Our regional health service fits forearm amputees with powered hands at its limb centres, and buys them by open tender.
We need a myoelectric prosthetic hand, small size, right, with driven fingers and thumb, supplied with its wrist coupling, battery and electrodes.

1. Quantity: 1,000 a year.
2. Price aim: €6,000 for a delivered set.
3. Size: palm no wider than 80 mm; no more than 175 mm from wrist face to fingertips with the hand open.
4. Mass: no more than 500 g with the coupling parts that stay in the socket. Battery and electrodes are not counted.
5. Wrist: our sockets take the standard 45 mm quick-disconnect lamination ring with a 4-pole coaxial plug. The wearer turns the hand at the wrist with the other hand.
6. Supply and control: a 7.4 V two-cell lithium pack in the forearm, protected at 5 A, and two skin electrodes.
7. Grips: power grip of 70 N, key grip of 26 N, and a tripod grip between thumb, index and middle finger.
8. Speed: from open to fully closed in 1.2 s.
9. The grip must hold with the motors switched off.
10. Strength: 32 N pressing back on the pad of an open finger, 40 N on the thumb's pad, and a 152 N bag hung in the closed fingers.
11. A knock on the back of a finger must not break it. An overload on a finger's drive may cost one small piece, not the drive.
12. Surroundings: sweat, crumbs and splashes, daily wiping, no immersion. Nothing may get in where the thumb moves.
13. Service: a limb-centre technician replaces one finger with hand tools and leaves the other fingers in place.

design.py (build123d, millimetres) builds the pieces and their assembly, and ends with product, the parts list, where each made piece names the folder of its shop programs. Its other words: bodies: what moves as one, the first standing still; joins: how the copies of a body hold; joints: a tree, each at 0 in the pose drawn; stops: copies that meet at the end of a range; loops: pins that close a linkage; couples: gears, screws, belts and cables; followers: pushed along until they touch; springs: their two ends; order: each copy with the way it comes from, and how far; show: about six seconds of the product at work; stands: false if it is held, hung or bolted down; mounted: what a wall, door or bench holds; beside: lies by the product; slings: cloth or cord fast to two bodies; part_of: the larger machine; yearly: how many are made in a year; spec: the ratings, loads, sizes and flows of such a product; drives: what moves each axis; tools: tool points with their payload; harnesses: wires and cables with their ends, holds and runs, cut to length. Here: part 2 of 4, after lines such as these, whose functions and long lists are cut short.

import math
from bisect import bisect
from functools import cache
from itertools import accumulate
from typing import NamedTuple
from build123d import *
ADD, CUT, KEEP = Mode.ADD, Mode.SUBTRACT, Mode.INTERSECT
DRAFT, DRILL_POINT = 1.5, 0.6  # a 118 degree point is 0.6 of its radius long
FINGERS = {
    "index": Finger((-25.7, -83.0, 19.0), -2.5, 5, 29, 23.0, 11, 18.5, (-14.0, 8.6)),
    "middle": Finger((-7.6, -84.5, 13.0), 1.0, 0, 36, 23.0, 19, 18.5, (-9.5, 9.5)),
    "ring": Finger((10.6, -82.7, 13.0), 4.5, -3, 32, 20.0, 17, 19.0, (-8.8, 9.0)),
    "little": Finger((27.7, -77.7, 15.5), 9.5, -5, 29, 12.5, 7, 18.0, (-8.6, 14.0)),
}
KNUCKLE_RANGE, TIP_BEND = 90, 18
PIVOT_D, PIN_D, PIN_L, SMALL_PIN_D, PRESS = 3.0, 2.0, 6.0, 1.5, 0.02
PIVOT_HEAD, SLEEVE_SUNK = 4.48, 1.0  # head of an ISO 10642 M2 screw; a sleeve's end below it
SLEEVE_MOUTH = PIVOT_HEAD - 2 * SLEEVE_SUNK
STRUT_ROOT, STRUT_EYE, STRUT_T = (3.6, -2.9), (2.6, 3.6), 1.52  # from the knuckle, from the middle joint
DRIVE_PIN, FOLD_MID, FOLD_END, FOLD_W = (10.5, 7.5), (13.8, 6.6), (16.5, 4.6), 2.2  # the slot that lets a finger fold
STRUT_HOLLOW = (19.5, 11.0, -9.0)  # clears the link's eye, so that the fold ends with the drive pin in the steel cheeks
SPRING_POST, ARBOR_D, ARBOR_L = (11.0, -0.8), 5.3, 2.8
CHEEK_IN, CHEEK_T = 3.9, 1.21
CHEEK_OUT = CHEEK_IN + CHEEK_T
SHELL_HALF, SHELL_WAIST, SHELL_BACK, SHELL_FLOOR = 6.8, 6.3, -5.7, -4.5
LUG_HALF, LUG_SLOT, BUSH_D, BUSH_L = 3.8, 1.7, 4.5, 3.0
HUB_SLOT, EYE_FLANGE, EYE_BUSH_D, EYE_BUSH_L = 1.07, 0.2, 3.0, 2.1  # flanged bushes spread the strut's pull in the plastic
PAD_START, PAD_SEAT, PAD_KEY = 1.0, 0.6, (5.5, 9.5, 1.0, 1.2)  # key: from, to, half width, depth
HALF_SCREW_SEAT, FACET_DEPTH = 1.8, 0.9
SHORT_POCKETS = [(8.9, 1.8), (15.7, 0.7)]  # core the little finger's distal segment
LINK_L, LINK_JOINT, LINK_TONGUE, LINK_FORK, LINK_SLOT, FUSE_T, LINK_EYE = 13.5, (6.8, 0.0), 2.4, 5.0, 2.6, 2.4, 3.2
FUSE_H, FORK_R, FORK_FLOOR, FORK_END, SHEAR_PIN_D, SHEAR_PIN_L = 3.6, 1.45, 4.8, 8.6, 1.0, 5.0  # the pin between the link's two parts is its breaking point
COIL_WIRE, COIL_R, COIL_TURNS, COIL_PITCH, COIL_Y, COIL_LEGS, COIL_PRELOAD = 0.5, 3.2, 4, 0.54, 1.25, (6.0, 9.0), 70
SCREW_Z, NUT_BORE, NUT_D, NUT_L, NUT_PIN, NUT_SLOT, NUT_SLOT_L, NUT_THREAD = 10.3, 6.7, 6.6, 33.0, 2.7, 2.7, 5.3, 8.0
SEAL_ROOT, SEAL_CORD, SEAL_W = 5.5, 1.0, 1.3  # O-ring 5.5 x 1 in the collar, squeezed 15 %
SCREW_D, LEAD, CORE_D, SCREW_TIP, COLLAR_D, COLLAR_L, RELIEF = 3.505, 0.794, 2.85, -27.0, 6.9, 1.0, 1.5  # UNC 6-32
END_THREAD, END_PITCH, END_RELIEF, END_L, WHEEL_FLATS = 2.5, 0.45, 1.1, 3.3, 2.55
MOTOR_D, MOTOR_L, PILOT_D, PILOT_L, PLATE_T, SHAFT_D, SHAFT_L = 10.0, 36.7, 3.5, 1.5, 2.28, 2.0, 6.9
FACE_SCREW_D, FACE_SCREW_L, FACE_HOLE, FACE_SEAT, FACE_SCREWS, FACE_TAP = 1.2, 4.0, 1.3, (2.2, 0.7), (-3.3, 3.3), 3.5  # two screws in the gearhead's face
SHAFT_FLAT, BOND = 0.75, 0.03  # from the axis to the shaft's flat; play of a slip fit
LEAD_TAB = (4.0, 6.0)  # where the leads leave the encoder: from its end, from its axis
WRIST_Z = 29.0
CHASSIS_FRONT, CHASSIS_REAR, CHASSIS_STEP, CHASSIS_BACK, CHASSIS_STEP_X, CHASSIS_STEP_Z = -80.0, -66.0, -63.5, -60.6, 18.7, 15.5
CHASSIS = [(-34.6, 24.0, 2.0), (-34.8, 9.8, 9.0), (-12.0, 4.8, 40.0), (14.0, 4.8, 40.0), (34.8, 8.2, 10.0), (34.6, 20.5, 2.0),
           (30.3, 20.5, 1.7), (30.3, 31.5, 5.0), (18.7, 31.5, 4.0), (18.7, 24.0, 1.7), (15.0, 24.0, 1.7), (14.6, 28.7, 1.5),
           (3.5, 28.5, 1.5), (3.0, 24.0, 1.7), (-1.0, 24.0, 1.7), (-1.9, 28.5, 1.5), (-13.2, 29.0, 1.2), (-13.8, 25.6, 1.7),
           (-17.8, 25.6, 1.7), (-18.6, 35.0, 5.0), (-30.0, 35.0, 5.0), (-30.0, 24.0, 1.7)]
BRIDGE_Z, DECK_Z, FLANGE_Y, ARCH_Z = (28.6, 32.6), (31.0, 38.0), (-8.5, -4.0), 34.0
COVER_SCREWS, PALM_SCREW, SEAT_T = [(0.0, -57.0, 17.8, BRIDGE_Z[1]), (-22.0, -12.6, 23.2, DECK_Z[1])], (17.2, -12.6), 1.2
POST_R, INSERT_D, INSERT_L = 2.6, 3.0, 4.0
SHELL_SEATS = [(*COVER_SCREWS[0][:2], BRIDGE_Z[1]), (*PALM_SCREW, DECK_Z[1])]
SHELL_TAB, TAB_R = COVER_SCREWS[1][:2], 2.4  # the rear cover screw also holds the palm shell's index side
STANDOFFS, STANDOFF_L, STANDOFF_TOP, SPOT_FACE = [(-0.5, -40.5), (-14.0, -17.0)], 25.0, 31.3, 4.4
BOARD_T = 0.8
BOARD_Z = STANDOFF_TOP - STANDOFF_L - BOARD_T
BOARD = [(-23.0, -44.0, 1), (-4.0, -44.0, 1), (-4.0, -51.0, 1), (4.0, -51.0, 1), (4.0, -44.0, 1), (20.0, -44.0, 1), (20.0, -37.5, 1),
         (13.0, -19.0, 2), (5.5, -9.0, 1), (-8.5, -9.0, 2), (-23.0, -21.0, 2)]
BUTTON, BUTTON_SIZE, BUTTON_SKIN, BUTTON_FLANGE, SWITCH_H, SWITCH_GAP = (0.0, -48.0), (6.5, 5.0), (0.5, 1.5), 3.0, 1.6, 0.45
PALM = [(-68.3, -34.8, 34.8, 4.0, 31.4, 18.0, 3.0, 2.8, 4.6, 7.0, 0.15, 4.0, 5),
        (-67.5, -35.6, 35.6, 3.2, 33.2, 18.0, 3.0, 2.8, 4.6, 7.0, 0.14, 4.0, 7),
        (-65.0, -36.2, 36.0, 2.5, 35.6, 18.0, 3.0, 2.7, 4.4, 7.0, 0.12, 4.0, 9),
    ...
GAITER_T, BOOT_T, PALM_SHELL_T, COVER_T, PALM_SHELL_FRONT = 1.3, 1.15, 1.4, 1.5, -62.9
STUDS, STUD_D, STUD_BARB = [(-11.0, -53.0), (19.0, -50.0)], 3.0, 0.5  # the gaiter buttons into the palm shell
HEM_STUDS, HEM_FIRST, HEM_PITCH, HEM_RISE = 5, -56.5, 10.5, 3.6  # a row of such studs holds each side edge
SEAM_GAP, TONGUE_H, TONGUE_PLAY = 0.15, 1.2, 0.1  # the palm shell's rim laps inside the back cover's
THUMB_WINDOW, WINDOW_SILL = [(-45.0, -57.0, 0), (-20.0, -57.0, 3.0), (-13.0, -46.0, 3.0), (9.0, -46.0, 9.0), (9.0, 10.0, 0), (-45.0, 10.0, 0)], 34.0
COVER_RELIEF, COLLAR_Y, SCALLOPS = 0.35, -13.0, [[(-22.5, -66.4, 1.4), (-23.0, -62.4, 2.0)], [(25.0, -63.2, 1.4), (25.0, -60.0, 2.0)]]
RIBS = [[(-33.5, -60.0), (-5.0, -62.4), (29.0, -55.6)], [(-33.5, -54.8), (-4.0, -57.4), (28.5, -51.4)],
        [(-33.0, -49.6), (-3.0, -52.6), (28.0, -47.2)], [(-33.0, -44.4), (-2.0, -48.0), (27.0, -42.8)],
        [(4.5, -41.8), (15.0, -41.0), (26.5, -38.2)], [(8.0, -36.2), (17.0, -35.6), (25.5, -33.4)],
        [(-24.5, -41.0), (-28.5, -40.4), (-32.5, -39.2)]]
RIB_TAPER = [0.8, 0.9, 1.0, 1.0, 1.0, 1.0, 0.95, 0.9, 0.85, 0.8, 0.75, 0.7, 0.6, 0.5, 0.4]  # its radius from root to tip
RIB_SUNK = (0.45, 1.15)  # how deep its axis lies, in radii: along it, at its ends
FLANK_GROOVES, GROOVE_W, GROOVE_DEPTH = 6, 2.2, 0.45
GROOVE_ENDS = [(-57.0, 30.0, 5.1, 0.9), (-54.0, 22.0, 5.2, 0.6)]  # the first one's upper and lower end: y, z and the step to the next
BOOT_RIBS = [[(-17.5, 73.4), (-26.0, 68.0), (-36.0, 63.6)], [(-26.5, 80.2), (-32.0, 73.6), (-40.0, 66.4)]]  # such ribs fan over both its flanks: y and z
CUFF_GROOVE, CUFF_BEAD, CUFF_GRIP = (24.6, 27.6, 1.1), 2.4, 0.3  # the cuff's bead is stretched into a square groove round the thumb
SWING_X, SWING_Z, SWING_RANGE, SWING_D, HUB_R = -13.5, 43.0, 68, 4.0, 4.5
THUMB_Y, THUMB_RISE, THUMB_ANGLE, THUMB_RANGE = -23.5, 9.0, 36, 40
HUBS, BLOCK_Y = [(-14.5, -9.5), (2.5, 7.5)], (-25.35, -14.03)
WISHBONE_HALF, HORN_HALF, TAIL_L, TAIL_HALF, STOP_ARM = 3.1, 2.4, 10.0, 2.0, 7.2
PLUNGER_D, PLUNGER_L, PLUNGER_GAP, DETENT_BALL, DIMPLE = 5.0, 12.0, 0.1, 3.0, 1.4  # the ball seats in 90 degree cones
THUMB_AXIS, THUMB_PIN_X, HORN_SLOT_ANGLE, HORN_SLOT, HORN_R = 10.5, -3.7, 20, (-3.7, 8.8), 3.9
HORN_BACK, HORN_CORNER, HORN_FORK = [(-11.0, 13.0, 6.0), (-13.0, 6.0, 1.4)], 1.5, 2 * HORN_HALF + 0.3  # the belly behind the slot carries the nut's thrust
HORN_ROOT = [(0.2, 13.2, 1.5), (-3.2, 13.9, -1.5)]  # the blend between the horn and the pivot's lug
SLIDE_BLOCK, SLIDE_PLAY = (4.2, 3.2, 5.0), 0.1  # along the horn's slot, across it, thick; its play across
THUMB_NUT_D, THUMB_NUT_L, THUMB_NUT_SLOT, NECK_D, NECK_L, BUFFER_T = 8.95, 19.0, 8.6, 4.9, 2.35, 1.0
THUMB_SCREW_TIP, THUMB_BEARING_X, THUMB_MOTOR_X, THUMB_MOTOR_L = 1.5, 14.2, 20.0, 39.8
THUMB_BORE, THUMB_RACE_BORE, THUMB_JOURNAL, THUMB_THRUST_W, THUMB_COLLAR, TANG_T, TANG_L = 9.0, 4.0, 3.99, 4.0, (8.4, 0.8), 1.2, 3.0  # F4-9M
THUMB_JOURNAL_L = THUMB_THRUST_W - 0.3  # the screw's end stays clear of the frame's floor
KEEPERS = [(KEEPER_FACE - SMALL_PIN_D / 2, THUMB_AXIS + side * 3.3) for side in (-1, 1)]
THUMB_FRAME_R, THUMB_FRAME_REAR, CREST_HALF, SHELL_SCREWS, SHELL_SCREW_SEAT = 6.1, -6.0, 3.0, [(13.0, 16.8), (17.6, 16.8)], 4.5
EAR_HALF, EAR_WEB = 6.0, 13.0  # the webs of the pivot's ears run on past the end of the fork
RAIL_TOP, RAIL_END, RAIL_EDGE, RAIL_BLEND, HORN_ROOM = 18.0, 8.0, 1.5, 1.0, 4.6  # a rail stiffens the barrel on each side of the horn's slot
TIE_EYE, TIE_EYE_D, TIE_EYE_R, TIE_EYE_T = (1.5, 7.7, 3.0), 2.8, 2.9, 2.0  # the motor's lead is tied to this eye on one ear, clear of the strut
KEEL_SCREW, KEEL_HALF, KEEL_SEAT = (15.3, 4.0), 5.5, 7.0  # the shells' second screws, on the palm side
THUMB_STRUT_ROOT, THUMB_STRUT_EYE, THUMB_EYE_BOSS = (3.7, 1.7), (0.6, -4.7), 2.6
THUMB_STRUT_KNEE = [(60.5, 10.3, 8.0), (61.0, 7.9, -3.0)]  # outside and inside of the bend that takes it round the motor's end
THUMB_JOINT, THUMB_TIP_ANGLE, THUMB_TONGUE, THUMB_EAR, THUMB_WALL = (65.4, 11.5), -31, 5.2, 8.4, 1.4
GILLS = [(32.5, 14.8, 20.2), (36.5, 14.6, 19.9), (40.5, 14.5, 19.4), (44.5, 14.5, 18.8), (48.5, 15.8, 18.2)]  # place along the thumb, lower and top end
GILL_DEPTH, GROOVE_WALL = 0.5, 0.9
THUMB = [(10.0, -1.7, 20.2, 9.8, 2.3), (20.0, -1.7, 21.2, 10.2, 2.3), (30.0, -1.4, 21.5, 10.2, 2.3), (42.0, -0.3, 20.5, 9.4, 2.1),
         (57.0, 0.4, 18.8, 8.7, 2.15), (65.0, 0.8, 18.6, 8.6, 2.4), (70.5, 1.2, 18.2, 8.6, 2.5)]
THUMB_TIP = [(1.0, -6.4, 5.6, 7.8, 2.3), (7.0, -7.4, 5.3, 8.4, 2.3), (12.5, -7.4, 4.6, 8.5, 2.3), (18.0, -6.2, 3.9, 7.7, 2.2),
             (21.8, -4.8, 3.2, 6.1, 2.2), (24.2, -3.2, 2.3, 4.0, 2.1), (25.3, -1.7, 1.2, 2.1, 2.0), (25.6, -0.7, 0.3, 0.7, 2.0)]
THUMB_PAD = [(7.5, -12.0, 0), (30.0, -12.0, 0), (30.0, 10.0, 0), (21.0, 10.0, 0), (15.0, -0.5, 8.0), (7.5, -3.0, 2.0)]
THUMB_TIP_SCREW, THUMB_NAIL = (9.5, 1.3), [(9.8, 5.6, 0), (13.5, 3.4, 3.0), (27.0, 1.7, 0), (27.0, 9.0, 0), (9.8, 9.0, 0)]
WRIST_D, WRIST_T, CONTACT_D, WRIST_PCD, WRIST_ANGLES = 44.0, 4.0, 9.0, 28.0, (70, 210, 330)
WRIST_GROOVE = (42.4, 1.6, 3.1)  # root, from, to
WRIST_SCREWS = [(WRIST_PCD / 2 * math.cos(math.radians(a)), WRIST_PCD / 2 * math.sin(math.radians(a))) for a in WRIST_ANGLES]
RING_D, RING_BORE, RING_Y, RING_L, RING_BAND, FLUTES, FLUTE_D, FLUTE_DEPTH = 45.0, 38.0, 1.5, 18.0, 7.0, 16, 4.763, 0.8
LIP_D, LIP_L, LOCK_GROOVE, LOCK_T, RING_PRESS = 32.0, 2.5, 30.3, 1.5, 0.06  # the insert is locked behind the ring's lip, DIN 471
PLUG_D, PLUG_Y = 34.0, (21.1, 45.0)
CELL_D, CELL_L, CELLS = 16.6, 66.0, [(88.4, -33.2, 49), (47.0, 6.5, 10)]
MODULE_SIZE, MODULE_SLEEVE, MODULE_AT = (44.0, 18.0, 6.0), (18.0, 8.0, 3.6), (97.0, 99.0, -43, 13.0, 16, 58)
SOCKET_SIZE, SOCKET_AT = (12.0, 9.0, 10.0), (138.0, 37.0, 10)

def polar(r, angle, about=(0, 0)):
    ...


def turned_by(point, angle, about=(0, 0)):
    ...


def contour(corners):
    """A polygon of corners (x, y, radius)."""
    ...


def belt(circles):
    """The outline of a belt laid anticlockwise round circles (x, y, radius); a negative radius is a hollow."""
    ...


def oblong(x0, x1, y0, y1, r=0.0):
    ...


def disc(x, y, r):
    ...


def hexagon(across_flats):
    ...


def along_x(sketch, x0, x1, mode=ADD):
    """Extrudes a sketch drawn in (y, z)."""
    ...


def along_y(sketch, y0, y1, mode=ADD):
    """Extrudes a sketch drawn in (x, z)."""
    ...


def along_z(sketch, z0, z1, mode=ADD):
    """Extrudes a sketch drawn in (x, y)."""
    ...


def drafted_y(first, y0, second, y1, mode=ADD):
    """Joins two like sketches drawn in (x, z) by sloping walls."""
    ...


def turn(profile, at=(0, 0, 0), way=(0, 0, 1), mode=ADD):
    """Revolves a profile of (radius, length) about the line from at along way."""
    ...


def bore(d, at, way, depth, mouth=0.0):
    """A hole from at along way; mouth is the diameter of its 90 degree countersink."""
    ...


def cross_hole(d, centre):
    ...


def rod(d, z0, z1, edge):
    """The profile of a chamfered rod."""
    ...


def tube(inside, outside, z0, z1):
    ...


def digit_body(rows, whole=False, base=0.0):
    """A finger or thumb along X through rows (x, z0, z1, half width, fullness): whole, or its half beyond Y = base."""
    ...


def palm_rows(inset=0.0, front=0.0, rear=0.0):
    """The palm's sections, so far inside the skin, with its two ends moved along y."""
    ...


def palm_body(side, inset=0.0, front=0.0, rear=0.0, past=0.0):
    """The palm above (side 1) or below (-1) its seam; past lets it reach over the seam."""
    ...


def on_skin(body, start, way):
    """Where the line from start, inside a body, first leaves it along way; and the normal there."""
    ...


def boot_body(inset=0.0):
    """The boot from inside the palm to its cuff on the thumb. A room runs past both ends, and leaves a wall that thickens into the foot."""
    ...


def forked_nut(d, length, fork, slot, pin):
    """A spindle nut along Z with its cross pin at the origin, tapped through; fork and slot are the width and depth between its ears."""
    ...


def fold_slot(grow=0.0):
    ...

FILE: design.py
def proximal_outside(length):
    with BuildPart() as shell:
        halves = [(-5, SHELL_HALF), (3, SHELL_HALF), (length / 2, SHELL_WAIST), (length - 4, SHELL_HALF), (length + 5, SHELL_HALF)]
        loft([Plane.YZ.offset(x) * contour([(0, SHELL_BACK, 0), (w, SHELL_BACK + 0.2, 3.2), (w, 12, 0), (-w, 12, 0), (-w, SHELL_BACK + 0.2, 3.2)])
              for x, w in halves], ruled=True)
        along_y(belt([(0, -0.2, 4.3), (9, -2, 4.5), (length - 8, -2, 4.5), (length, -0.2, 3.9), (length - 3.6, 11.6, -8.3),
                      (12.5, 2.6, 7.3), (*DRIVE_PIN, 2.7), (4.2, 7.2, -3.0)]), -8, 8, KEEP)
        along_y(fold_slot(0.1), -8, 8, CUT)
        for x in (0, length):
            for side in (-1, 1):
                bore(PIVOT_D + 0.1, (x, side * SHELL_HALF, 0), (0, -side, 0), SHELL_HALF, mouth=4.5)
    return shell.part


def proximal_channel(length):
    """The room between the shell's walls, open where knuckle and distal segment swing."""
    with BuildPart() as channel:
        wide = lambda z: CHEEK_OUT + 0.02 + (z + 3.0) * math.tan(math.radians(0.55))
        along_x(contour([(-wide(SHELL_FLOOR), SHELL_FLOOR, 1.4), (wide(SHELL_FLOOR), SHELL_FLOOR, 1.4), (wide(40), 40, 0), (-wide(40), 40, 0)]), -7, length + 7)
        through = contour([(-wide(-8), -8, 0), (wide(-8), -8, 0), (wide(40), 40, 0), (-wide(40), 40, 0)])
        along_x(through, -7, 8)
        along_x(through, length - 5.5, length + 7)
    return channel.part


def proximal_shell(length):
    with BuildPart() as shell:
        add(proximal_outside(length))
        add(proximal_channel(length), mode=CUT)
    return shell.part


def strut_outline(length):
    return belt([(*STRUT_ROOT, 2.2), (15, -22.5, -20.0), (length - 7, 4.0, 5.0), (length, 0, -1.9), (length + STRUT_EYE[0], STRUT_EYE[1], 2.3),
                 (length, 1.5, 4.1), STRUT_HOLLOW, (5.6, 2.5, -3.55)])


def flat_strut(outline, holes, d):
    with BuildPart() as strut:
        along_z(outline, 0, STRUT_T)
        for x, y in holes:
            bore(d, (x, y, 0), (0, 0, 1), STRUT_T)
    return strut.part


def strut_holes(length):
    return [STRUT_ROOT, (length + STRUT_EYE[0], STRUT_EYE[1])]


def coupling_strut(length):
    return flat_strut(strut_outline(length), strut_holes(length), PIN_D + 0.03)


def tip_frame(finger):
    """The fingertip's frame at the fixed bend, seen from the middle joint."""
    x, z = polar(finger.middle, finger.rest)
    return Pos(x, 0, z) * Rot(0, -finger.rest - TIP_BEND, 0)


def distal_rows(finger):
    rows, bend = [], math.radians(TIP_BEND)
    for back, low, high, half in [(finger.middle - 2.0, -3.9, 2.6, 4.6), (finger.middle - 4.5, -5.2, 4.4, 5.5), (finger.middle - 8.5, -5.5, 6.2, 5.8)]:
        rows.append((-back * math.cos(bend), back * math.sin(bend) + low, back * math.sin(bend) + high, half, 2.5))
    rows += [(-1.0, -5.6, 4.7, 5.5, 2.5), (3.0, -5.0, 4.4, 5.2, 2.5), (9.0, -4.7, 4.6, 5.2, 2.5)]
    return rows + [(finger.tip - back, -4.4 * size, 4.0 * size, 5.0 * size, 2.4) for back, size in [(5.0, 1), (2.5, 0.88), (1.0, 0.64), (0.25, 0.35), (0, 0.1)]]


def half_screws(finger):
    """Where the two screws cross a distal segment, seen from the middle joint."""
    return [(tip_frame(finger) * Pos(x, 0, z)).position for x, z in [(-1.5, -2.0), (finger.tip - 6.5, -1.6)]]


def pad_seat(grow=0.0):
    return contour([(PAD_START - grow, PAD_SEAT - grow, 3.5), (30, PAD_SEAT - grow, 0), (30, 9, 0), (PAD_START - 1.5 - grow, 9, 0)])


def grip_facet(finger):
    """The flat on the palm side of a distal segment, from the ridge ahead of its hub to the pad."""
    (x0, _, z0, *_), (x1, _, z1, *_) = distal_rows(finger)[2:4]
    return contour([(x0, z0 + 0.3, 0), (x0 + 3, z0 + 3 * (z1 - z0) / (x1 - x0) - FACET_DEPTH, 4.0), (x1 + 2, z1 - FACET_DEPTH - 0.7, 0), (x1 + 2, 20, 0), (x0, 20, 0)])


def hub_outline(grow=0.0):
    return belt([(0, 0, 4.1 + grow), (5.0, -0.4, 2.6 + grow), (*STRUT_EYE, 2.8 + grow)])


@cache
def distal_outside(finger, screwed):
    """The half of a distal segment at +Y; screwed: with the seats of the screw heads."""
    with BuildPart() as half:
        with BuildPart(mode=Mode.PRIVATE) as tip:
            add(digit_body(distal_rows(finger)))
            drafted_y(pad_seat(), -0.01, pad_seat(0.07), 6.5, CUT)
            if finger.middle > 18:
                drafted_y(grip_facet(finger), -0.01, Pos(0, -0.2) * grip_facet(finger), 6.5, CUT)
        add(tip_frame(finger) * tip.part)
        along_y(contour([(-6, -8, 0), (4.6, -8, 0), (4.8, 1.5, 3), (9.0, 9.0, 0), (-6, 9.0, 0)]), LUG_HALF, 8, CUT)
        drafted_y(hub_outline(0.05), 0, hub_outline(), LUG_HALF)
        for at in half_screws(finger) if screwed else []:
            turn([(0, 0), (0.9, 0), (0.9, HALF_SCREW_SEAT), (1.45, HALF_SCREW_SEAT), (1.52, 7), (0, 7)], at, (0, 1, 0), CUT)
    return half.part


def distal_rooms(finger, screwed):
    """What the core forms in a half: the strut's slot with a blind seat for its bush, the pad's groove, a pocket and the pilot holes"""
    with BuildPart() as rooms:
        along_y(contour([(-6, -2.2, 0), (6.0, -2.2, 3), (6.4, 9, 0), (-6, 9, 0)]), -1, HUB_SLOT)
        along_y(disc(*STRUT_EYE, EYE_BUSH_D / 2 - PRESS), 0, HUB_SLOT + EYE_BUSH_L)
        with BuildPart(mode=Mode.PRIVATE) as groove:
            along_y(oblong(PAD_KEY[0], PAD_KEY[1], PAD_SEAT - PAD_KEY[3], PAD_SEAT + 0.5), -1, PAD_KEY[2])
        add(tip_frame(finger) * groove.part)
        if finger.middle > 18:
            ends = [polar(10.8, finger.rest + 1), polar(finger.middle - 7.0, finger.rest - 0.5)]
            drafted_y(belt([(*p, 3.0) for p in ends]), -1, belt([(*p, 2.5) for p in ends]), 3.6)
        else:
            for x, z in SHORT_POCKETS:
                drafted_y(disc(x, z, 1.6), -1, disc(x, z, 1.3), 3.2)
        for at in [] if screwed else half_screws(finger):
            turn([(0, -1), (0.66, -1), (0.63, 3.7), (0, 3.7)], at, (0, 1, 0))
    return rooms.part


def moulded_half(outside, rooms, side, pivot=False):
    """A half shell; side -1 is its mirror image. A pivot hole is reamed after moulding."""
    with BuildPart() as half:
        add(outside)
        add(rooms, mode=CUT)
        if pivot:
            cross_hole(PIVOT_D + 0.03, (0, 0))
        if side < 0:
            mirror(about=Plane.XZ, mode=Mode.REPLACE)
    return half.part


def distal_half(name, side):
    return moulded_half(distal_outside(FINGERS[name], side > 0), distal_rooms(FINGERS[name], side > 0), side, pivot=True)


def finger_pad(name):
    with BuildPart() as pad:
        add(digit_body(distal_rows(FINGERS[name]), whole=True))
        along_y(pad_seat(), -8, 8, KEEP)
        along_y(oblong(PAD_KEY[0], PAD_KEY[1], PAD_SEAT - PAD_KEY[3], PAD_SEAT), -PAD_KEY[2], PAD_KEY[2])
    return pad.part


def pivot_sleeve(half):
    """A pivot, tapped M2; the screw heads seat in its ends, so that they don't pinch the joint."""
    with BuildPart() as sleeve:
        turn(rod(PIVOT_D - 0.03, -half, half, 0.15))
        for side in (-1, 1):
            bore(2.0, (0, 0, side * half), (0, 0, -side), half + 0.5, mouth=SLEEVE_MOUTH)
    return sleeve.part


def make_pivot_sleeve():
    return pivot_sleeve(SHELL_HALF - SLEEVE_SUNK)


def clevis_casting():
    """The rear part of the drive link; origin at the nut's pin."""
    with BuildPart() as clevis:
        along_y(belt([(0, 0, 2.2), (*LINK_JOINT, FORK_R - 0.2)]), -LINK_TONGUE / 2, LINK_TONGUE / 2)
        along_y(belt([(4.2, -0.6, 0.8), (FORK_END - FORK_R, 0, FORK_R), (4.2, 0.6, 0.8)]), -LINK_FORK / 2, LINK_FORK / 2)
        along_y(oblong(FORK_FLOOR, LINK_L, -4, 4), -LINK_SLOT / 2, LINK_SLOT / 2, CUT)
    return clevis.part


def make_clevis_link():
    with BuildPart() as clevis:
        add(clevis_casting())
        cross_hole(PIN_D + 0.03, (0, 0))
        cross_hole(SHEAR_PIN_D, LINK_JOINT)
    return clevis.part


def fuse_casting():
    """The front part of the drive link. Its tongue shears the link's pin at 450 to 550 N (each lot is pull-tested): over the rated 320 N, under the thrust bearing's 590 N.
    The brass eyes of both parts hold 950 N or more."""
    with BuildPart() as fuse:
        along_y(oblong(FORK_FLOOR + 0.15, FORK_END + 1, -FUSE_H / 2, FUSE_H / 2, 0.3), -FUSE_T / 2, FUSE_T / 2)
        along_y(belt([(FORK_END + 0.9, -1.4, 0.6), (LINK_L, 0, 2.2), (FORK_END + 0.9, 1.4, 0.6)]), -LINK_EYE / 2, LINK_EYE / 2)
    return fuse.part


def make_fuse_link():
    with BuildPart() as fuse:
        add(fuse_casting())
        cross_hole(SHEAR_PIN_D, LINK_JOINT)
        cross_hole(PIN_D - PRESS, (LINK_L, 0))
    return fuse.part


def make_spring_post():
    """The return spring's arbor; its shank is pressed into a cheek, and the strut keeps it there"""
    r, shank = ARBOR_D / 2, PIN_D / 2
    with BuildPart() as post:
        turn([(0, -ARBOR_L), (r, -ARBOR_L), (r, 0), (shank, 0), (shank, CHEEK_T - 0.15), (shank - 0.15, CHEEK_T), (0, CHEEK_T)])
    return post.part


def coil_angles():
    """Where the return spring's legs leave its coil: one stands on the shell's floor, one leans on the drive pin."""
    reach = (SHELL_FLOOR + COIL_WIRE / 2 - SPRING_POST[1]) / math.hypot(COIL_R, COIL_LEGS[0])
    first = math.degrees(math.asin(reach) - math.atan2(COIL_LEGS[0], COIL_R))
    dx, dz = DRIVE_PIN[0] - SPRING_POST[0], DRIVE_PIN[1] - SPRING_POST[1]
    last = math.degrees(math.atan2(dz, dx) + math.acos((COIL_R + (PIN_D + COIL_WIRE) / 2) / math.hypot(dx, dz)))
    return first, (first - last) % 360 + 360 * COIL_TURNS


def spring_path():
    first, sweep_angle = coil_angles()
    steps = round(sweep_angle / 30)
    points, ways = [], []
    for k in range(steps + 1):
        x, z = polar(COIL_R, first - sweep_angle * k / steps, SPRING_POST)
        points.append(Vector(x, COIL_Y + COIL_PITCH * sweep_angle / 360 * k / steps, z))
    for angle in (first, first - sweep_angle):
        x, z = polar(1, angle - 90)
        ways.append(Vector(x, 0, z))
    return [Edge.make_line(points[0] - ways[0] * COIL_LEGS[0], points[0]), Edge.make_spline(points, ways, scale=False),
            Edge.make_line(points[-1], points[-1] + ways[1] * COIL_LEGS[1])]


def make_return_spring():
    """Opens the finger with 7.5 Nmm, over twice what its weight asks; folded, 13 Nmm and 1080 MPa. Stress relieved at 350 C."""
    path = Wire(spring_path())
    with BuildPart() as spring:
        with BuildSketch(Plane(path @ 0, z_dir=path % 0)):
            Circle(COIL_WIRE / 2)
        sweep(path=path)
    return spring.part


# ---- Thumb
def on_wishbone(point):
    """A point of the open thumb, in the wishbone's frame: origin on the swing axis under the pivot."""
    return turned_by(point, THUMB_ANGLE, (0, THUMB_RISE))


def slot_frame():
    """On the wishbone's side: origin at the nut's pin, X up the horn's slot."""
    return Pos(*on_wishbone((THUMB_PIN_X, THUMB_AXIS))) * Rot(0, 0, 90 + THUMB_ANGLE - HORN_SLOT_ANGLE)


def horn_slot():
    half = (SLIDE_BLOCK[1] + SLIDE_PLAY) / 2
    return slot_frame() * oblong(*HORN_SLOT, -half, half, HORN_CORNER)


def make_slide_block():
    """Turns on the nut's pin and lies flat in the horn's slot, at 19 MPa under the rated load"""
    length, width, thick = SLIDE_BLOCK
    with BuildPart() as slider:
        along_z(oblong(-length / 2, length / 2, -width / 2, width / 2), 0, thick)
        bore(PIN_D + 0.03, (0, 0, 0), (0, 0, 1), thick)
    return slider.part


def wishbone_blank():
    with BuildPart() as wishbone:
        (rear, gap0), (gap1, front) = HUBS
        along_y(contour([(rear, 0, 0), (gap0, 0, 0), (gap0, HUB_R + 0.3, 0), (gap1, HUB_R + 0.3, 0), (gap1, 0, 0), (front, 0, 0), (front, 5.0, 1.5),
                         (4.4, 9.0, 2), (4.4, 14.8, 2.2), (-0.6, 14.8, 1.5), (-4.0, 10.5, 3), (rear, 7.5, 2.5)]), -WISHBONE_HALF, WISHBONE_HALF)
        high = (slot_frame() * Pos(HORN_SLOT[1] - 1.7, 0.15)).position
        along_y(belt([(-8.4, 9.6, 4.6), *HORN_ROOT, (high.X, high.Y, HORN_R), *HORN_BACK]), -HORN_HALF, HORN_HALF)
        for x0, x1 in HUBS:
            along_x(disc(0, 0, HUB_R), x0, x1)
            along_x(contour([(0, -TAIL_HALF, 0), (TAIL_L, -TAIL_HALF, 1), (TAIL_L, TAIL_HALF, 1), (0, TAIL_HALF, 0)]), x0, x1)
    return wishbone.part


def dimples():
    """The two detent seats in the rear hub: place and the way in."""
    ways = [polar(1, 90 - angle) for angle in (0, SWING_RANGE)]
    return [((sum(HUBS[0]) / 2, -HUB_R * y, -HUB_R * z), (0, y, z)) for y, z in ways]

def make_wishbone():
    with BuildPart() as wishbone:
        add(wishbone_blank())
        bore(SWING_D + 0.03, (HUBS[0][0], 0, 0), (1, 0, 0), 30)
        cross_hole(PIVOT_D + 0.03, (0, THUMB_RISE))
        cross_hole(PIN_D - PRESS, on_wishbone(THUMB_STRUT_ROOT))
        along_y(horn_slot(), -5, 5, CUT)
        along_z(belt([(0.6, 0, LUG_SLOT / 2), (8, 0, LUG_SLOT / 2)]), THUMB_RISE + 0.6, 20, CUT)
        bore(3.0, (sum(HUBS[0]) / 2, STOP_ARM, TAIL_HALF), (0, 0, -1), 2 * TAIL_HALF)
        bore(3.1, (sum(HUBS[1]) / 2, STOP_ARM, -TAIL_HALF), (0, 0, 1), 1.0)
        for at, way in dimples():
            turn([(0, -0.1), (DIMPLE + 0.1, -0.1), (0.5, DIMPLE - 0.5), (0.5, DIMPLE - 0.3), (0, DIMPLE - 0.3 + 0.5 * DRILL_POINT)], at, way, CUT)
    return wishbone.part


def thumb_frame_casting(stock=0.0):
    with BuildPart() as frame:
        along_x(disc(0, THUMB_AXIS, THUMB_FRAME_R), THUMB_FRAME_REAR, THUMB_MOTOR_X + stock)
        along_y(belt([(0, 0, 3.0), (EAR_WEB, THUMB_AXIS, 0), (THUMB_FRAME_REAR, THUMB_AXIS, 0)]), -EAR_HALF, EAR_HALF)
        along_x(contour([(-EAR_HALF, THUMB_AXIS, 0), (EAR_HALF, THUMB_AXIS, 0), (EAR_HALF, RAIL_TOP, RAIL_EDGE), (-EAR_HALF, RAIL_TOP, RAIL_EDGE)]), THUMB_FRAME_REAR, RAIL_END)
        fillet(frame.edges(Select.NEW).filter_by(GeomType.CIRCLE), RAIL_BLEND)
        eye_x, eye_y, eye_z = TIE_EYE
        along_z(belt([(eye_x - TIE_EYE_R, EAR_HALF, 0), (eye_x + TIE_EYE_R, EAR_HALF, 0), (eye_x, eye_y, TIE_EYE_R)]), eye_z, eye_z + TIE_EYE_T)
        (x0, z), _ = SHELL_SCREWS
        along_y(contour([(x0 - 4, THUMB_AXIS, 0), (THUMB_MOTOR_X + stock, THUMB_AXIS, 0), (THUMB_MOTOR_X + stock, z + 1.5, 0), (x0 - 2, z + 1.5, 1.5)]),
                -CREST_HALF, CREST_HALF)
        along_y(belt([(*KEEL_SCREW, 1.8), (KEEL_SCREW[0] + 4, THUMB_AXIS, 0), (KEEL_SCREW[0] - 4, THUMB_AXIS, 0)]), -KEEL_HALF, KEEL_HALF)
    return frame.part


def thumb_frame_slots():
    """The fork for the wishbone, and the slots for its horn and for the strut: outlines in (X, Y), each with how high it reaches."""
    half = WISHBONE_HALF + 0.15
    return [(oblong(-11, 11, -half, half, 2.5), THUMB_AXIS - THUMB_FRAME_R - 0.1), (oblong(-11, 8.0, -half, half, 2.5), THUMB_AXIS - 1.5),
            (oblong(-11, HORN_ROOM, -HORN_HALF - 0.3, HORN_HALF + 0.3, 1.65), RAIL_TOP + 0.3), (oblong(5, 23, -1.7, 1.7, 1.65), THUMB_AXIS - THUMB_BORE / 2 - 1.0)]


def make_thumb_frame():
    with BuildPart() as frame:
        add(thumb_frame_casting())
        rear = (THUMB_FRAME_REAR, 0, THUMB_AXIS)
        floor = THUMB_BEARING_X + THUMB_THRUST_W
        bore(THUMB_BORE + BOND, rear, (1, 0, 0), floor - THUMB_FRAME_REAR, mouth=THUMB_BORE + 0.6)
        bore(PILOT_D + 0.02, rear, (1, 0, 0), 30)
        for y in FACE_SCREWS:
            bore(FACE_HOLE, (floor, y, THUMB_AXIS), (1, 0, 0), 3)
            bore(FACE_SEAT[0], (floor, y, THUMB_AXIS), (1, 0, 0), FACE_SEAT[1])
        for keeper in KEEPERS:
            cross_hole(SMALL_PIN_D, keeper)
        for slot, top in thumb_frame_slots():
            along_z(slot, -4, top, CUT)
        cross_hole(PIVOT_D - PRESS, (0, 0))
        cross_hole(PIN_D + 0.4, (THUMB_PIN_X, THUMB_AXIS))
        bore(TIE_EYE_D, TIE_EYE, (0, 0, 1), TIE_EYE_T)
        for screw in (*SHELL_SCREWS, KEEL_SCREW):
            cross_hole(1.6, screw)
    return frame.part


def make_thumb_nut():
    """Its neck passes between the keeper pins; just past open, the buffer on its shoulder meets them."""
    with BuildPart() as nut:
        add(forked_nut(THUMB_NUT_D, THUMB_NUT_L, HORN_FORK, THUMB_NUT_SLOT, PIN_D - PRESS))
        turn(tube(NECK_D, THUMB_BORE, NUT_PIN - THUMB_NUT_L, NUT_PIN - THUMB_NUT_L + NECK_L), mode=CUT)
    return nut.part


def make_thumb_screw():
    """0 is the collar's face on the thrust bearing. The gearhead's tang floats in a cross slot, and takes no thrust."""
    tip, r, end, journal = THUMB_BEARING_X - THUMB_SCREW_TIP, SCREW_D / 2, -THUMB_JOURNAL_L, THUMB_JOURNAL / 2
    rim, collar = THUMB_COLLAR[0] / 2, THUMB_COLLAR[1]
    with BuildPart() as screw:
        turn([(0, end), (journal - 0.2, end), (journal, end + 0.2), (journal, 0), (rim, 0), (rim, collar), (r - 0.5, collar), (r - 0.5, collar + RELIEF),
              (r, collar + RELIEF), (r, tip - 0.5), (r - 0.5, tip), (0, tip)])
        along_z(oblong(-3, 3, -TANG_T / 2, TANG_T / 2), end, TANG_L - THUMB_THRUST_W, CUT)
    return screw.part


def thumb_strut_holes():
    return [THUMB_STRUT_ROOT, (THUMB_JOINT[0] + THUMB_STRUT_EYE[0], THUMB_JOINT[1] + THUMB_STRUT_EYE[1])]


def thumb_strut_outline():
    root, eye = thumb_strut_holes()
    outside, inside = THUMB_STRUT_KNEE
    return belt([(*root, 1.85), outside, (*eye, 1.85), inside, (9.0, 7.7, -5.0)])


def make_thumb_strut():
    return flat_strut(thumb_strut_outline(), thumb_strut_holes(), PIN_D + 0.03)


def thumb_inset(wall, whole=False):
    rows = [(x, z0 + wall, z1 - wall, half - wall, fullness) for x, z0, z1, half, fullness in THUMB]
    return digit_body([(rows[0][0] - 1, *rows[0][1:]), *rows[1:-1], (rows[-1][0] + 1, *rows[-1][1:])], whole, base=0 if whole else -0.3)


def shell_screws(side):
    """A half shell's two screws, under the boot: place and seat of the head"""
    return [(SHELL_SCREWS[side > 0], SHELL_SCREW_SEAT), (KEEL_SCREW, KEEL_SEAT)]


@cache
def thumb_shell_outside(side):
    x, z = THUMB_JOINT
    with BuildPart() as shell:
        add(digit_body(THUMB))
        nose = lambda g: belt([(0, -5, 0), (x - 6 + g, -5, 0), (x - 0.5 + g, z - 6.0, 0), (x, z, 4.0 + g), (x - 4.5 + g, z + 5.5, 0), (x - 8 + g, 26, 0), (0, 26, 0)])
        drafted_y(nose(0.2), -1, nose(0), 12, KEEP)
        with BuildPart(mode=Mode.PRIVATE) as gills:
            for at, low, top in GILLS:
                drafted_y(belt([(at + 0.6, low, 0.9), (at, top - 1.1, 0.9)]), 2, belt([(at + 0.6, low, 1.3), (at, top - 1.1, 1.3)]), 12)
            add(thumb_inset(GILL_DEPTH), mode=CUT)
        with BuildPart(mode=Mode.PRIVATE) as groove:
            near, far, depth = CUFF_GROOVE
            drafted_y(oblong(near + 0.2, far - 0.2, -5, 26), -1, oblong(near, far, -5, 26), 12)
            add(thumb_inset(depth), mode=CUT)
        add(gills.part, mode=CUT)
        add(groove.part, mode=CUT)
        turn([(0, 0), (PIVOT_D / 2, 0), (PIVOT_D / 2, THUMB_EAR - 0.75), (2.25, THUMB_EAR), (2.3, 10), (0, 10)], (x, 0, z), (0, 1, 0), CUT)
        for (screw_x, screw_z), seat in shell_screws(side):
            turn([(0, 0), (0.88, 0), (0.88, seat), (1.7, seat), (1.85, 12), (0, 12)], (screw_x, 0, screw_z), (0, 1, 0), CUT)
    return shell.part


@cache
def thumb_shell_room(side):
    x, z = THUMB_JOINT
    with BuildPart() as room:
        with BuildPart(mode=Mode.PRIVATE) as backing:  # the wall steps in under the cuff's groove
            near, far, depth = CUFF_GROOVE
            drafted_y(oblong(near - 0.9, far + 0.9, -5, 26), -1, oblong(near - 1.1, far + 1.1, -5, 26), 12)
            add(Pos(0, -0.05, 0) * thumb_inset(depth + GROOVE_WALL), mode=CUT)
        add(thumb_inset(THUMB_WALL))
        add(backing.part, mode=CUT)
        along_y(oblong(x - 4.5, x + 9, -5, 25), THUMB_TONGUE + 0.2, 12, CUT)
        screw_x, screw_z = SHELL_SCREWS[side > 0]
        turn([(0, CREST_HALF), (2.75, CREST_HALF), (2.95, 12), (0, 12)], (screw_x, 0, screw_z), (0, 1, 0), CUT)
        turn([(0, KEEL_HALF), (2.8, KEEL_HALF), (2.95, 12), (0, 12)], (KEEL_SCREW[0], 0, KEEL_SCREW[1]), (0, 1, 0), CUT)
        along_x(belt([(-1, THUMB_AXIS, THUMB_FRAME_R + 0.2), (0.2, THUMB_AXIS, THUMB_FRAME_R + 0.1)]), 9, THUMB_MOTOR_X + 1)
        along_z(belt([(x - 7.5, 0, 4.4), (x + 2, 0, THUMB_TONGUE + 0.1)]), z + 3, 25)
    return room.part


def thumb_shell(side):
    return moulded_half(thumb_shell_outside(side), thumb_shell_room(side), side)


def thumb_eye():
    return turned_by(THUMB_STRUT_EYE, -THUMB_TIP_ANGLE)


@cache
def thumb_tip_outside(screwed):
    with BuildPart() as half:
        add(digit_body(THUMB_TIP))
        drafted_y(contour(THUMB_PAD), -0.01, Pos(-0.1, 0.1) * contour(THUMB_PAD), 9.5, CUT)
        drafted_y(contour(THUMB_NAIL), -0.01, Pos(0, -0.2) * contour(THUMB_NAIL), 9.5, CUT)
        relief = lambda g: contour([(-6, -10, 0), (7.0 + g, -10, 0), (4.6 + g, -2, 5), (4.6 + g, 10, 0), (-6, 10, 0)])
        drafted_y(relief(0), THUMB_TONGUE, relief(0.1), 10, CUT)
        throat = lambda g: contour([(-6, -10, 0), (7.4 + g, -10, 0), (5.6 + g, -4.2 + g, 1.5), (-6, -4.2 + g, 0)])
        drafted_y(throat(0), -1, throat(0.15), 10, CUT)
        hub = lambda g: belt([(0, 0, 4.4 + g), (*thumb_eye(), THUMB_EYE_BOSS + g), (6.4, -5.0, 0.7 + g), (4.0, 1.4, 3.0 + g), (-1.0, 4.4, 1.8 + g)])
        drafted_y(hub(0.06), 0, hub(0), THUMB_TONGUE - 1.4)
        along_y(disc(0, 0, 3.6), 0, THUMB_TONGUE)
        if screwed:
            turn([(0, 0), (0.9, 0), (0.9, HALF_SCREW_SEAT), (1.45, HALF_SCREW_SEAT), (1.56, 10), (0, 10)], (THUMB_TIP_SCREW[0], 0, THUMB_TIP_SCREW[1]), (0, 1, 0), CUT)
    return half.part


def thumb_tip_rooms(screwed):
    with BuildPart() as rooms:
        along_y(contour([(-7, -9, 0), (5.4, -9, 0), (5.4, -1.0, 2.0), (0, -2.1, 0), (-7, -2.1, 0)]), -1, LUG_SLOT / 2 + 0.05)
        along_y(disc(*thumb_eye(), PIN_D / 2), -1, PIN_L / 2 + 0.1)
        drafted_y(disc(5.0, 1.3, 2.1), -1, disc(5.0, 1.3, 1.9), 3.6)
        drafted_y(disc(12.8, 1.1, 1.2), -1, disc(12.8, 1.1, 1.0), 4.6)
        if not screwed:
            turn([(0, -1), (0.67, -1), (0.62, 5.0), (0, 5.0)], (THUMB_TIP_SCREW[0], 0, THUMB_TIP_SCREW[1]), (0, 1, 0))
    return rooms.part


def thumb_tip(side):
    return moulded_half(thumb_tip_outside(side < 0), thumb_tip_rooms(side < 0), side, pivot=True)


def make_thumb_pad():
    with BuildPart() as pad:
        add(digit_body(THUMB_TIP, whole=True))
        along_y(contour(THUMB_PAD), -12, 12, KEEP)
        along_y(contour(THUMB_NAIL), -12, 12, CUT)
    return pad.part


def make_thumb_sleeve():
    return pivot_sleeve(THUMB_EAR - SLEEVE_SUNK)


# ---- Covers
def chassis_window(play):
    """The opening that the chassis fills at the front of gaiter and back cover."""
    with BuildPart() as window:
        along_y(Face(contour(CHASSIS).outer_wire().offset_2d(play)), CHASSIS_FRONT, CHASSIS_BACK + 0.2)
    return window.part


def below_seam(rise, start=-80.0):
    """All behind y = start that lies less than rise above the covers' seam."""
    line = [(row[0], row[5] + rise) for row in palm_rows()[5::2] if row[0] > start]
    with BuildPart() as band:
        along_x(Face(Wire.make_polygon([(start, 0), (0, 0), (0, line[-1][1] + 1), *line[::-1], (start, line[0][1])])), -50, 50)
    return band.part


def cover_post(z, top):
    """The profile of a hollow post from height z up; a threaded insert sits in its mouth."""
    lean, r = 0.01 * (top - z), INSERT_D / 2
    return [(r - 0.1 - lean, z), (POST_R + lean, z), (POST_R, top), (r, top), (r - 0.01 * INSERT_L, top - INSERT_L), (r - 0.1 - 0.01 * INSERT_L, top - INSERT_L)]


def button_outline(grow=0.0):
    return Pos(*BUTTON) * Face(Wire([Edge.make_ellipse(BUTTON_SIZE[0] + grow, BUTTON_SIZE[1] + grow)]))


def behind(y, lean=0.4):
    """The back cover's side view from y to the wrist; lean is the draft of its front edge."""
    return contour([(y - lean, -1, 0), (0, -1, 0), (0, WRIST_Z + 2, 0), (y, WRIST_Z + 2, 0)])


@cache
def back_cover_room():
    with BuildPart() as room:
        with BuildPart(mode=Mode.PRIVATE) as collar:
            along_x(behind(COLLAR_Y - COVER_T, 0.6), -50, 50)
            add(palm_body(-1, COVER_T + COVER_RELIEF, COVER_T, 1.0, 1.2), mode=CUT)
        add(palm_body(-1, COVER_T, COVER_T, 0.5, 1.0))
        add(collar.part, mode=CUT)
        for x, y, top, _ in COVER_SCREWS:
            turn(cover_post(-1, top), (x, y, 0), mode=CUT)
        add(chassis_window(0.1))
        along_z(button_outline(), -1, 3)
    return room.part


@cache
def back_cover_outside():
    """Two scallops lie behind the knuckles, and a step sets off the collar at the wrist."""
    with BuildPart() as cover:
        with BuildPart(mode=Mode.PRIVATE) as relief:
            along_x(behind(COLLAR_Y), -50, 50)
            for ends in SCALLOPS:
                along_z(belt(ends), -1, 14)
            add(palm_body(-1, COVER_RELIEF, 0, 0.5, 0.6), mode=CUT)
        add(palm_body(-1))
        add(relief.part, mode=CUT)
        along_x(behind(PALM[-1][0]), -50, 50, CUT)
    return cover.part


def make_back_cover():
    return moulded_half(back_cover_outside(), back_cover_room(), 1)


def make_programme_button():
    """A hollow rubber key: its skin flexes, its flange is bonded inside the back cover."""
    with BuildPart() as button:
        along_z(button_outline(1.2), 1, BUTTON_FLANGE)
        add(palm_body(-1, COVER_T, COVER_T, 0.5, 1.0), mode=KEEP)
        along_z(button_outline(-0.1), BUTTON_SKIN[0], BUTTON_FLANGE)
        along_z(button_outline(-1.1), BUTTON_SKIN[1], BUTTON_FLANGE, CUT)
        along_z(disc(*BUTTON, 1.3), BUTTON_SKIN[1], BOARD_Z - SWITCH_H - SWITCH_GAP)
    return button.part


def shell_tab(grow=0.0):
    x, y = SHELL_TAB
    return belt([(x - 12, y, TAB_R + 2 + grow), (x, y, TAB_R + grow)])


def shell_lining():
    return palm_body(1, GAITER_T + PALM_SHELL_T, 0, 0.5, TONGUE_H + 0.5)


@cache
def hem_studs():
    """Where the studs of the gaiter's side edges come through the palm shell, and the way out."""
    studs = []
    for y in (HEM_FIRST + k * HEM_PITCH for k in range(HEM_STUDS)):
        seam = min(palm_rows(), key=lambda row: abs(row[0] - y))[5]
        spots = [spot for spot, _ in shell_lining().find_intersection_points(Axis((0, y, seam + HEM_RISE), (1, 0, 0)))]
        studs += [(spot, Vector(math.copysign(1, spot.X), 0, 0)) for spot in spots]
    return studs


@cache
def palm_shell_outside():
    """The hard shell under the gaiter"""
    with BuildPart() as shell:
        with BuildPart(mode=Mode.PRIVATE) as tongue:
            add(palm_body(-1, COVER_T + TONGUE_PLAY, COVER_T, 0.5, 1.0))
            add(below_seam(-TONGUE_H), mode=CUT)
            along_x(behind(COLLAR_Y - COVER_T - 1), -50, 50, CUT)
        add(palm_body(1, GAITER_T + 0.05, past=-SEAM_GAP))
        add(tongue.part)
        along_x(contour([(-80, 0, 0), (PALM_SHELL_FRONT + 2.2, 0, 0), (PALM_SHELL_FRONT + 3, 60, 0), (-80, 60, 0)]), -50, 50, CUT)
        window = contour(THUMB_WINDOW)
        with BuildPart(mode=Mode.PRIVATE) as opening:
            loft([Plane.XY.offset(WINDOW_SILL) * window, Pos(0.7, -0.7, 60) * window], ruled=True)
            loft([Plane.XY.offset(WINDOW_SILL - 1) * shell_tab(0.3), Plane.XY.offset(DECK_Z[1] + SEAT_T) * shell_tab()], ruled=True, mode=CUT)
        add(opening.part, mode=CUT)
        along_z(disc(*SHELL_TAB, 1.2), DECK_Z[1] - 1, 60, CUT)
        for seat in SHELL_SEATS:
            turn([(0, -1), (1.2, -1), (1.2, SEAT_T), (2.2, SEAT_T), (2.4, 20), (0, 20)], seat, mode=CUT)
        for x, y in STUDS:
            along_z(disc(x, y, STUD_D / 2), 30, 60, CUT)
    return shell.part


@cache
def palm_shell_room():
    with BuildPart() as room:
        add(shell_lining())
        along_z(shell_tab(0.5), DECK_Z[1], 60, CUT)
        for seat in SHELL_SEATS:
            turn([(0, 0), (3.2, 0), (3.5, 20), (0, 20)], seat, mode=CUT)
    return room.part


def make_palm_shell():
    with BuildPart() as shell:
        add(moulded_half(palm_shell_outside(), palm_shell_room(), 1))
        for at, outward in hem_studs():
            bore(STUD_D, at - outward * 2, outward, 6)
    return shell.part


def tapered_rib(body, line, way):
    """A round rib, half sunk in a body's skin over the arc through three points inside it; both its ends dive into the skin."""
    arc, rings = Edge.make_three_point_arc(*line), []
    marks = [on_skin(body, arc @ (k / (len(RIB_TAPER) - 1)), way) for k in range(len(RIB_TAPER))]
    for k, ((spot, normal), r) in enumerate(zip(marks, RIB_TAPER)):
        before, after = marks[max(k - 1, 0)][0], marks[min(k + 1, len(marks) - 1)][0]
        sunk = RIB_SUNK[k in (0, len(marks) - 1)]
        rings.append(Wire.make_circle(r, Plane(spot - normal * (r * sunk), x_dir=-normal, z_dir=normal.cross((after - before).cross(normal)))))
    return Solid.make_loft(rings)


@cache
def gaiter_outside():
    with BuildPart() as gaiter:
        with BuildPart(mode=Mode.PRIVATE) as grooves:
            for k in range(FLANK_GROOVES):
                along_x(belt([(y + k * dy, z + k * dz, GROOVE_W / 2) for y, z, dy, dz in GROOVE_ENDS]), 20, 40)
            add(palm_body(1, GROOVE_DEPTH), mode=CUT)
        add(palm_body(1))
        add(boot_body())
        add([tapered_rib(gaiter.part, [(x, y, WRIST_Z) for x, y in line], (0, 0, 1)) for line in RIBS])
        add([tapered_rib(boot_body(), [(SWING_X, y, z) for y, z in line], (side, 0, 0)) for line in BOOT_RIBS for side in (-1, 1)])
        add(grooves.part, mode=CUT)
    return gaiter.part


def cuff_bead():
    """The ring inside the cuff that fills the thumb's groove"""
    near, far, depth = CUFF_GROOVE
    with BuildPart() as bead:
        along_x(oblong(-13, 13, -4, 24), (near + far - CUFF_BEAD) / 2, (near + far + CUFF_BEAD) / 2)
        add(thumb_inset(depth + CUFF_GRIP, whole=True), mode=CUT)
    return THUMB_AT * bead.part


@cache
def gaiter_room():
    with BuildPart() as room:
        add(palm_body(1, GAITER_T, GAITER_T, 0.5, 1.0))
        add(boot_body(BOOT_T))
        add(cuff_bead(), mode=CUT)
        r, up = STUD_D / 2, Vector(0, 0, 1)
        for at, outward in [*((on_skin(shell_lining(), (x, y, WRIST_Z), up)[0], up) for x, y in STUDS), *hem_studs()]:
            turn([(0, -1.6), (r - 0.3, -1.6), (r + STUD_BARB, -0.8), (r + STUD_BARB, -0.5), (r, -0.5), (r, 4), (0, 4)], at, outward, CUT)
    return room.part


def make_gaiter():
    """One moulding covers the palm and the thumb's root. It goes on last, and folds back for service: a fingertip presses each stud home from outside."""
    with BuildPart() as gaiter:
        add(gaiter_outside())
        add(gaiter_room(), mode=CUT)
        add(chassis_window(-0.2), mode=CUT)
    return gaiter.part


def make_main_board():
    with BuildPart() as board:
        along_z(contour(BOARD), 0, BOARD_T)
        for x, y in STANDOFFS:
            bore(2.2, (x, y, 0), (0, 0, 1), BOARD_T)
    return board.part


# ---- Wrist. Its frame: origin on the wrist face, Z toward the fingers
def make_wrist_plate():
    with BuildPart() as plate:
        turn(rod(WRIST_D, 0, WRIST_T, 0.5))
        turn(tube(WRIST_GROOVE[0], WRIST_D + 1, *WRIST_GROOVE[1:]), mode=CUT)
        bore(CONTACT_D, (0, 0, WRIST_T), (0, 0, -1), WRIST_T, mouth=CONTACT_D + 0.6)
        for x, y in WRIST_SCREWS:
            bore(3.2, (x, y, 0), (0, 0, 1), WRIST_T)
    return plate.part


def ring_profile():
    """Along Z from the hand's end: a plain band, then the fluted part that the socket is laminated onto."""
    r = RING_D / 2
    return [(RING_BORE / 2 + 0.4, 0), (r - 0.5, 0), (r, 0.5), (r, RING_BAND - 0.5), (r - 0.5, RING_BAND), (r - 0.5, RING_L - 1), (r - 1.5, RING_L),
            (LIP_D / 2 + 0.1, RING_L), (LIP_D / 2 + 0.1, RING_L - LIP_L), (RING_BORE / 2, RING_L - LIP_L), (RING_BORE / 2, 0.4)]


def flute_centres():
    return [polar(RING_D / 2 - 0.5 - FLUTE_DEPTH + FLUTE_D / 2, 360 * k / FLUTES) for k in range(FLUTES)]


def make_lamination_ring():
    with BuildPart() as ring:
        turn(ring_profile())
        with BuildSketch(Plane.XY.offset(RING_BAND + 2)):
            with Locations(*flute_centres()):
                Circle(FLUTE_D / 2)
        extrude(amount=RING_L, mode=CUT)
    return ring.part


# ---- Bought parts
def screw(d, length, head_d, head_h, key, style):
    """Head on Z = 0, shank toward -Z; a countersunk head lies below 0. Styles: cap, pan (cross recess), sunk."""
    r, edge = head_d / 2, 0.12 * d
    head = {"cap": [(d / 2, 0), (r, 0), (r, head_h - edge), (r - edge, head_h), (0, head_h)],
            "pan": [(d / 2, 0), (r, 0), (r, 0.45 * head_h), (0.85 * r, 0.78 * head_h), (0.6 * r, head_h), (0, head_h)],
            "sunk": [(d / 2, d / 2 - r), (r, 0), (0, 0)]}[style]
    with BuildPart() as part:
        turn([(0, -length), (d / 2 - edge, -length), (d / 2, edge - length), *head])
        recesses = [oblong(-key / 2, key / 2, -0.25, 0.25), oblong(-0.25, 0.25, -key / 2, key / 2)] if style == "pan" else [hexagon(key)]
        for recess in recesses:
            along_z(recess, head_h - 0.44 * d, head_h, CUT)
    return part.part


def set_screw(length, point):
    with BuildPart() as part:
        turn([(0, -length), (1.5 - point, -length), (1.5, point - length), (1.5, 0), (0, 0)])
        along_z(hexagon(1.5), -2, 0, CUT)
    return part.part


def round_part(profile):
    with BuildPart() as part:
        turn(profile)
    return part.part


def dowel(d, length):
    return round_part(rod(d, 0, length, d / 10))


def ball(d):
    with BuildPart() as part:
        Sphere(d / 2)
    return part.part


def make_lock_nut():
    with BuildPart() as nut:
        turn([(0, 0), (2.5, 0), (2.9, 0.3), (2.9, 1.7), (2.5, 2.0), (2.35, 2.0), (2.0, 2.75), (0, 2.75)])
        along_z(hexagon(5.0), 0, 3, KEEP)
        bore(END_THREAD, (0, 0, 0), (0, 0, 1), 3)
    return nut.part


def make_wiper():
    with BuildPart() as ring:
        Torus((SEAL_ROOT + SEAL_CORD) / 2, SEAL_CORD / 2)
    return ring.part


def clip(groove, outside, thickness, gap):
    """A retaining ring, open toward +X."""
    with BuildPart() as ring:
        turn(tube(groove, outside, 0, thickness))
        along_z(oblong(0, outside, -gap / 2, gap / 2), 0, thickness, CUT)
    return ring.part


def gearmotor(length, screws):
    """Planetary gearhead, coreless motor and encoder; face on Z = 0 with its pilot and two tapped holes."""
    r = MOTOR_D / 2
    with BuildPart() as motor:
        turn([(0, -length), (r, -length), (r, 26.8 - length), (r - 0.2, 27 - length), (r, 27.2 - length), (r, 0), (PILOT_D / 2, 0),
              (PILOT_D / 2, PILOT_L - 0.3), (PILOT_D / 2 - 0.3, PILOT_L), (SHAFT_D / 2 + 0.02, PILOT_L), (SHAFT_D / 2 + 0.02, -3), (0, -3)])
        along_z(oblong(r - 1, LEAD_TAB[1] + 0.6, -1.9, 1.9, 0.6), -length, LEAD_TAB[0] - length)
        for x, y in screws:
            bore(FACE_SCREW_D, (x, y, 0), (0, 0, -1), FACE_TAP)
    return motor.part


def motor_shaft(section, length):
    with BuildPart() as shaft:
        along_z(disc(0, 0, SHAFT_D / 2), -2.95, PILOT_L)
        along_z(section, PILOT_L, length)
        chamfer(shaft.edges().group_by(Axis.Z)[-1], 0.2)
    return shaft.part


def thrust_race(shaft, outside, width, turning):
    """A thrust ball bearing on Z = 0: its housing washer with cage and balls, or its shaft washer."""
    r, rim, washer = shaft / 2, outside / 2, 0.3 * width
    if turning:
        return round_part(tube(shaft, outside - 0.2, width - washer, width))
    return round_part([(r + 0.1, 0), (rim, 0), (rim, washer), (rim - 0.3, washer), (rim - 0.3, width - washer - 0.02), (r + 0.1, width - washer - 0.02)])


def make_eye_bush():
    r = PIN_D / 2 + 0.01
    return round_part([(r, -EYE_FLANGE), (2.25, -EYE_FLANGE), (2.25, 0), (EYE_BUSH_D / 2, 0), (EYE_BUSH_D / 2, EYE_BUSH_L), (r, EYE_BUSH_L)])

def make_plunger():
    with BuildPart() as plunger:
        along_z(disc(0, 0, PLUNGER_D / 2), -PLUNGER_L, 0)
        bore(DETENT_BALL + 0.04, (0, 0, 0), (0, 0, -1), 4)
    return plunger.part


def make_standoff():
    with BuildPart() as post:
        along_z(hexagon(3.5), -STANDOFF_L, 0)
        along_z(disc(0, 0, 1), 0, 3.5)
        bore(2.0, (0, 0, -STANDOFF_L), (0, 0, 1), 5)
    return post.part


def make_coupling_spigot():
    with BuildPart() as spigot:
        turn([(CONTACT_D / 2, 0), (20, 0), (20, 0.1 - RING_Y), (16.5, 0.1 - RING_Y), (16.5, -10), (17.3, -10), (17.3, -13), (16.5, -13), (16.5, -16), (CONTACT_D / 2, -16)])
        for x, y in WRIST_SCREWS:
            bore(3.0, (x, y, 0), (0, 0, -1), 8)
    return spigot.part


def make_coupling_insert():
    r, neck, lip, end, near = (RING_BORE + RING_PRESS) / 2, LIP_D / 2, LIP_L - RING_Y - RING_L, -RING_Y - RING_L, -PLUG_Y[0]
    return round_part([(16.54, -RING_Y), (r, -RING_Y), (r, lip + 0.6), (r - 0.6, lip), (neck, lip), (neck, end), (LOCK_GROOVE / 2, end), (LOCK_GROOVE / 2, near),
                       (neck, near), (neck, near - 2), (13, near - 2), (13, -16.1), (16.54, -16.1), (16.54, -13.05), (17.35, -13.05), (17.35, -9.95), (16.54, -9.95)])


def make_coaxial_bushing():
    r = CONTACT_D / 2
    return round_part([(0, WRIST_T + 1), (r - 0.05, WRIST_T + 1), (r - 0.05, -10), (r + PRESS, -10.5), (r + PRESS, -16.4), (3.03, -16.4), (3.03, -3), (0, -3)])


def make_coaxial_plug():
    r, (near, far) = PLUG_D / 2, PLUG_Y
    return round_part([(0, -3.05), (3, -3.05), (3, -16.5), (13 + PRESS, -16.5), (13 + PRESS, -near - 2), (16.2, -near - 2), (16.2, -near), (r + 1, -near),
                       (r + 1, -near - 4), (r, -near - 4.5), (r, 7 - far), (r - 0.6, 6.5 - far), (r, 6 - far), (r, 1.5 - far), (r - 1.5, -far), (0, -far)])


def block(size, r):
    with BuildPart() as part:
        along_z(oblong(-size[0] / 2, size[0] / 2, -size[1] / 2, size[1] / 2, r), 0, size[2])
        fillet(part.edges().group_by(Axis.Z)[-1], r / 2)
    return part.part


def make_cell():
    r = CELL_D / 2
    return round_part([(0, 0.6), (4.6, 0.6), (4.6, 0), (r - 2.4, 0), (r - 1.8, 2.2), (r - 0.4, 3.0), (r, 4.0), (r, CELL_L - 4), (r - 0.4, CELL_L - 3),
                       (r - 1.8, CELL_L - 2.2), (r - 2.4, CELL_L), (0, CELL_L)])


def make_battery_module():
    length, width, height = MODULE_SLEEVE
    with BuildPart() as module:
        add(block(MODULE_SIZE, 2.0))
        along_x(Pos(0, MODULE_SIZE[2] / 2) * oblong(-width / 2, width / 2, -height / 2, height / 2, 1.5), -MODULE_SIZE[0] / 2 - length, 0)
    return module.part


def make_charging_socket():
    with BuildPart() as socket:
        add(block(SOCKET_SIZE, 0.8))
        face = (SOCKET_SIZE[0] / 2, 0, SOCKET_SIZE[2] / 2)
        turn(rod(5.5, -1, 3.5, 0.5), face, (1, 0, 0))
        for dz in (-3.6, 3.6):
            turn([(0, 0), (0.6, 0), (0.6, 3.2), (1.3, 4), (0, 4)], (face[0], dz * 0.8, face[2] + dz), (1, 0, 0))
    return socket.part
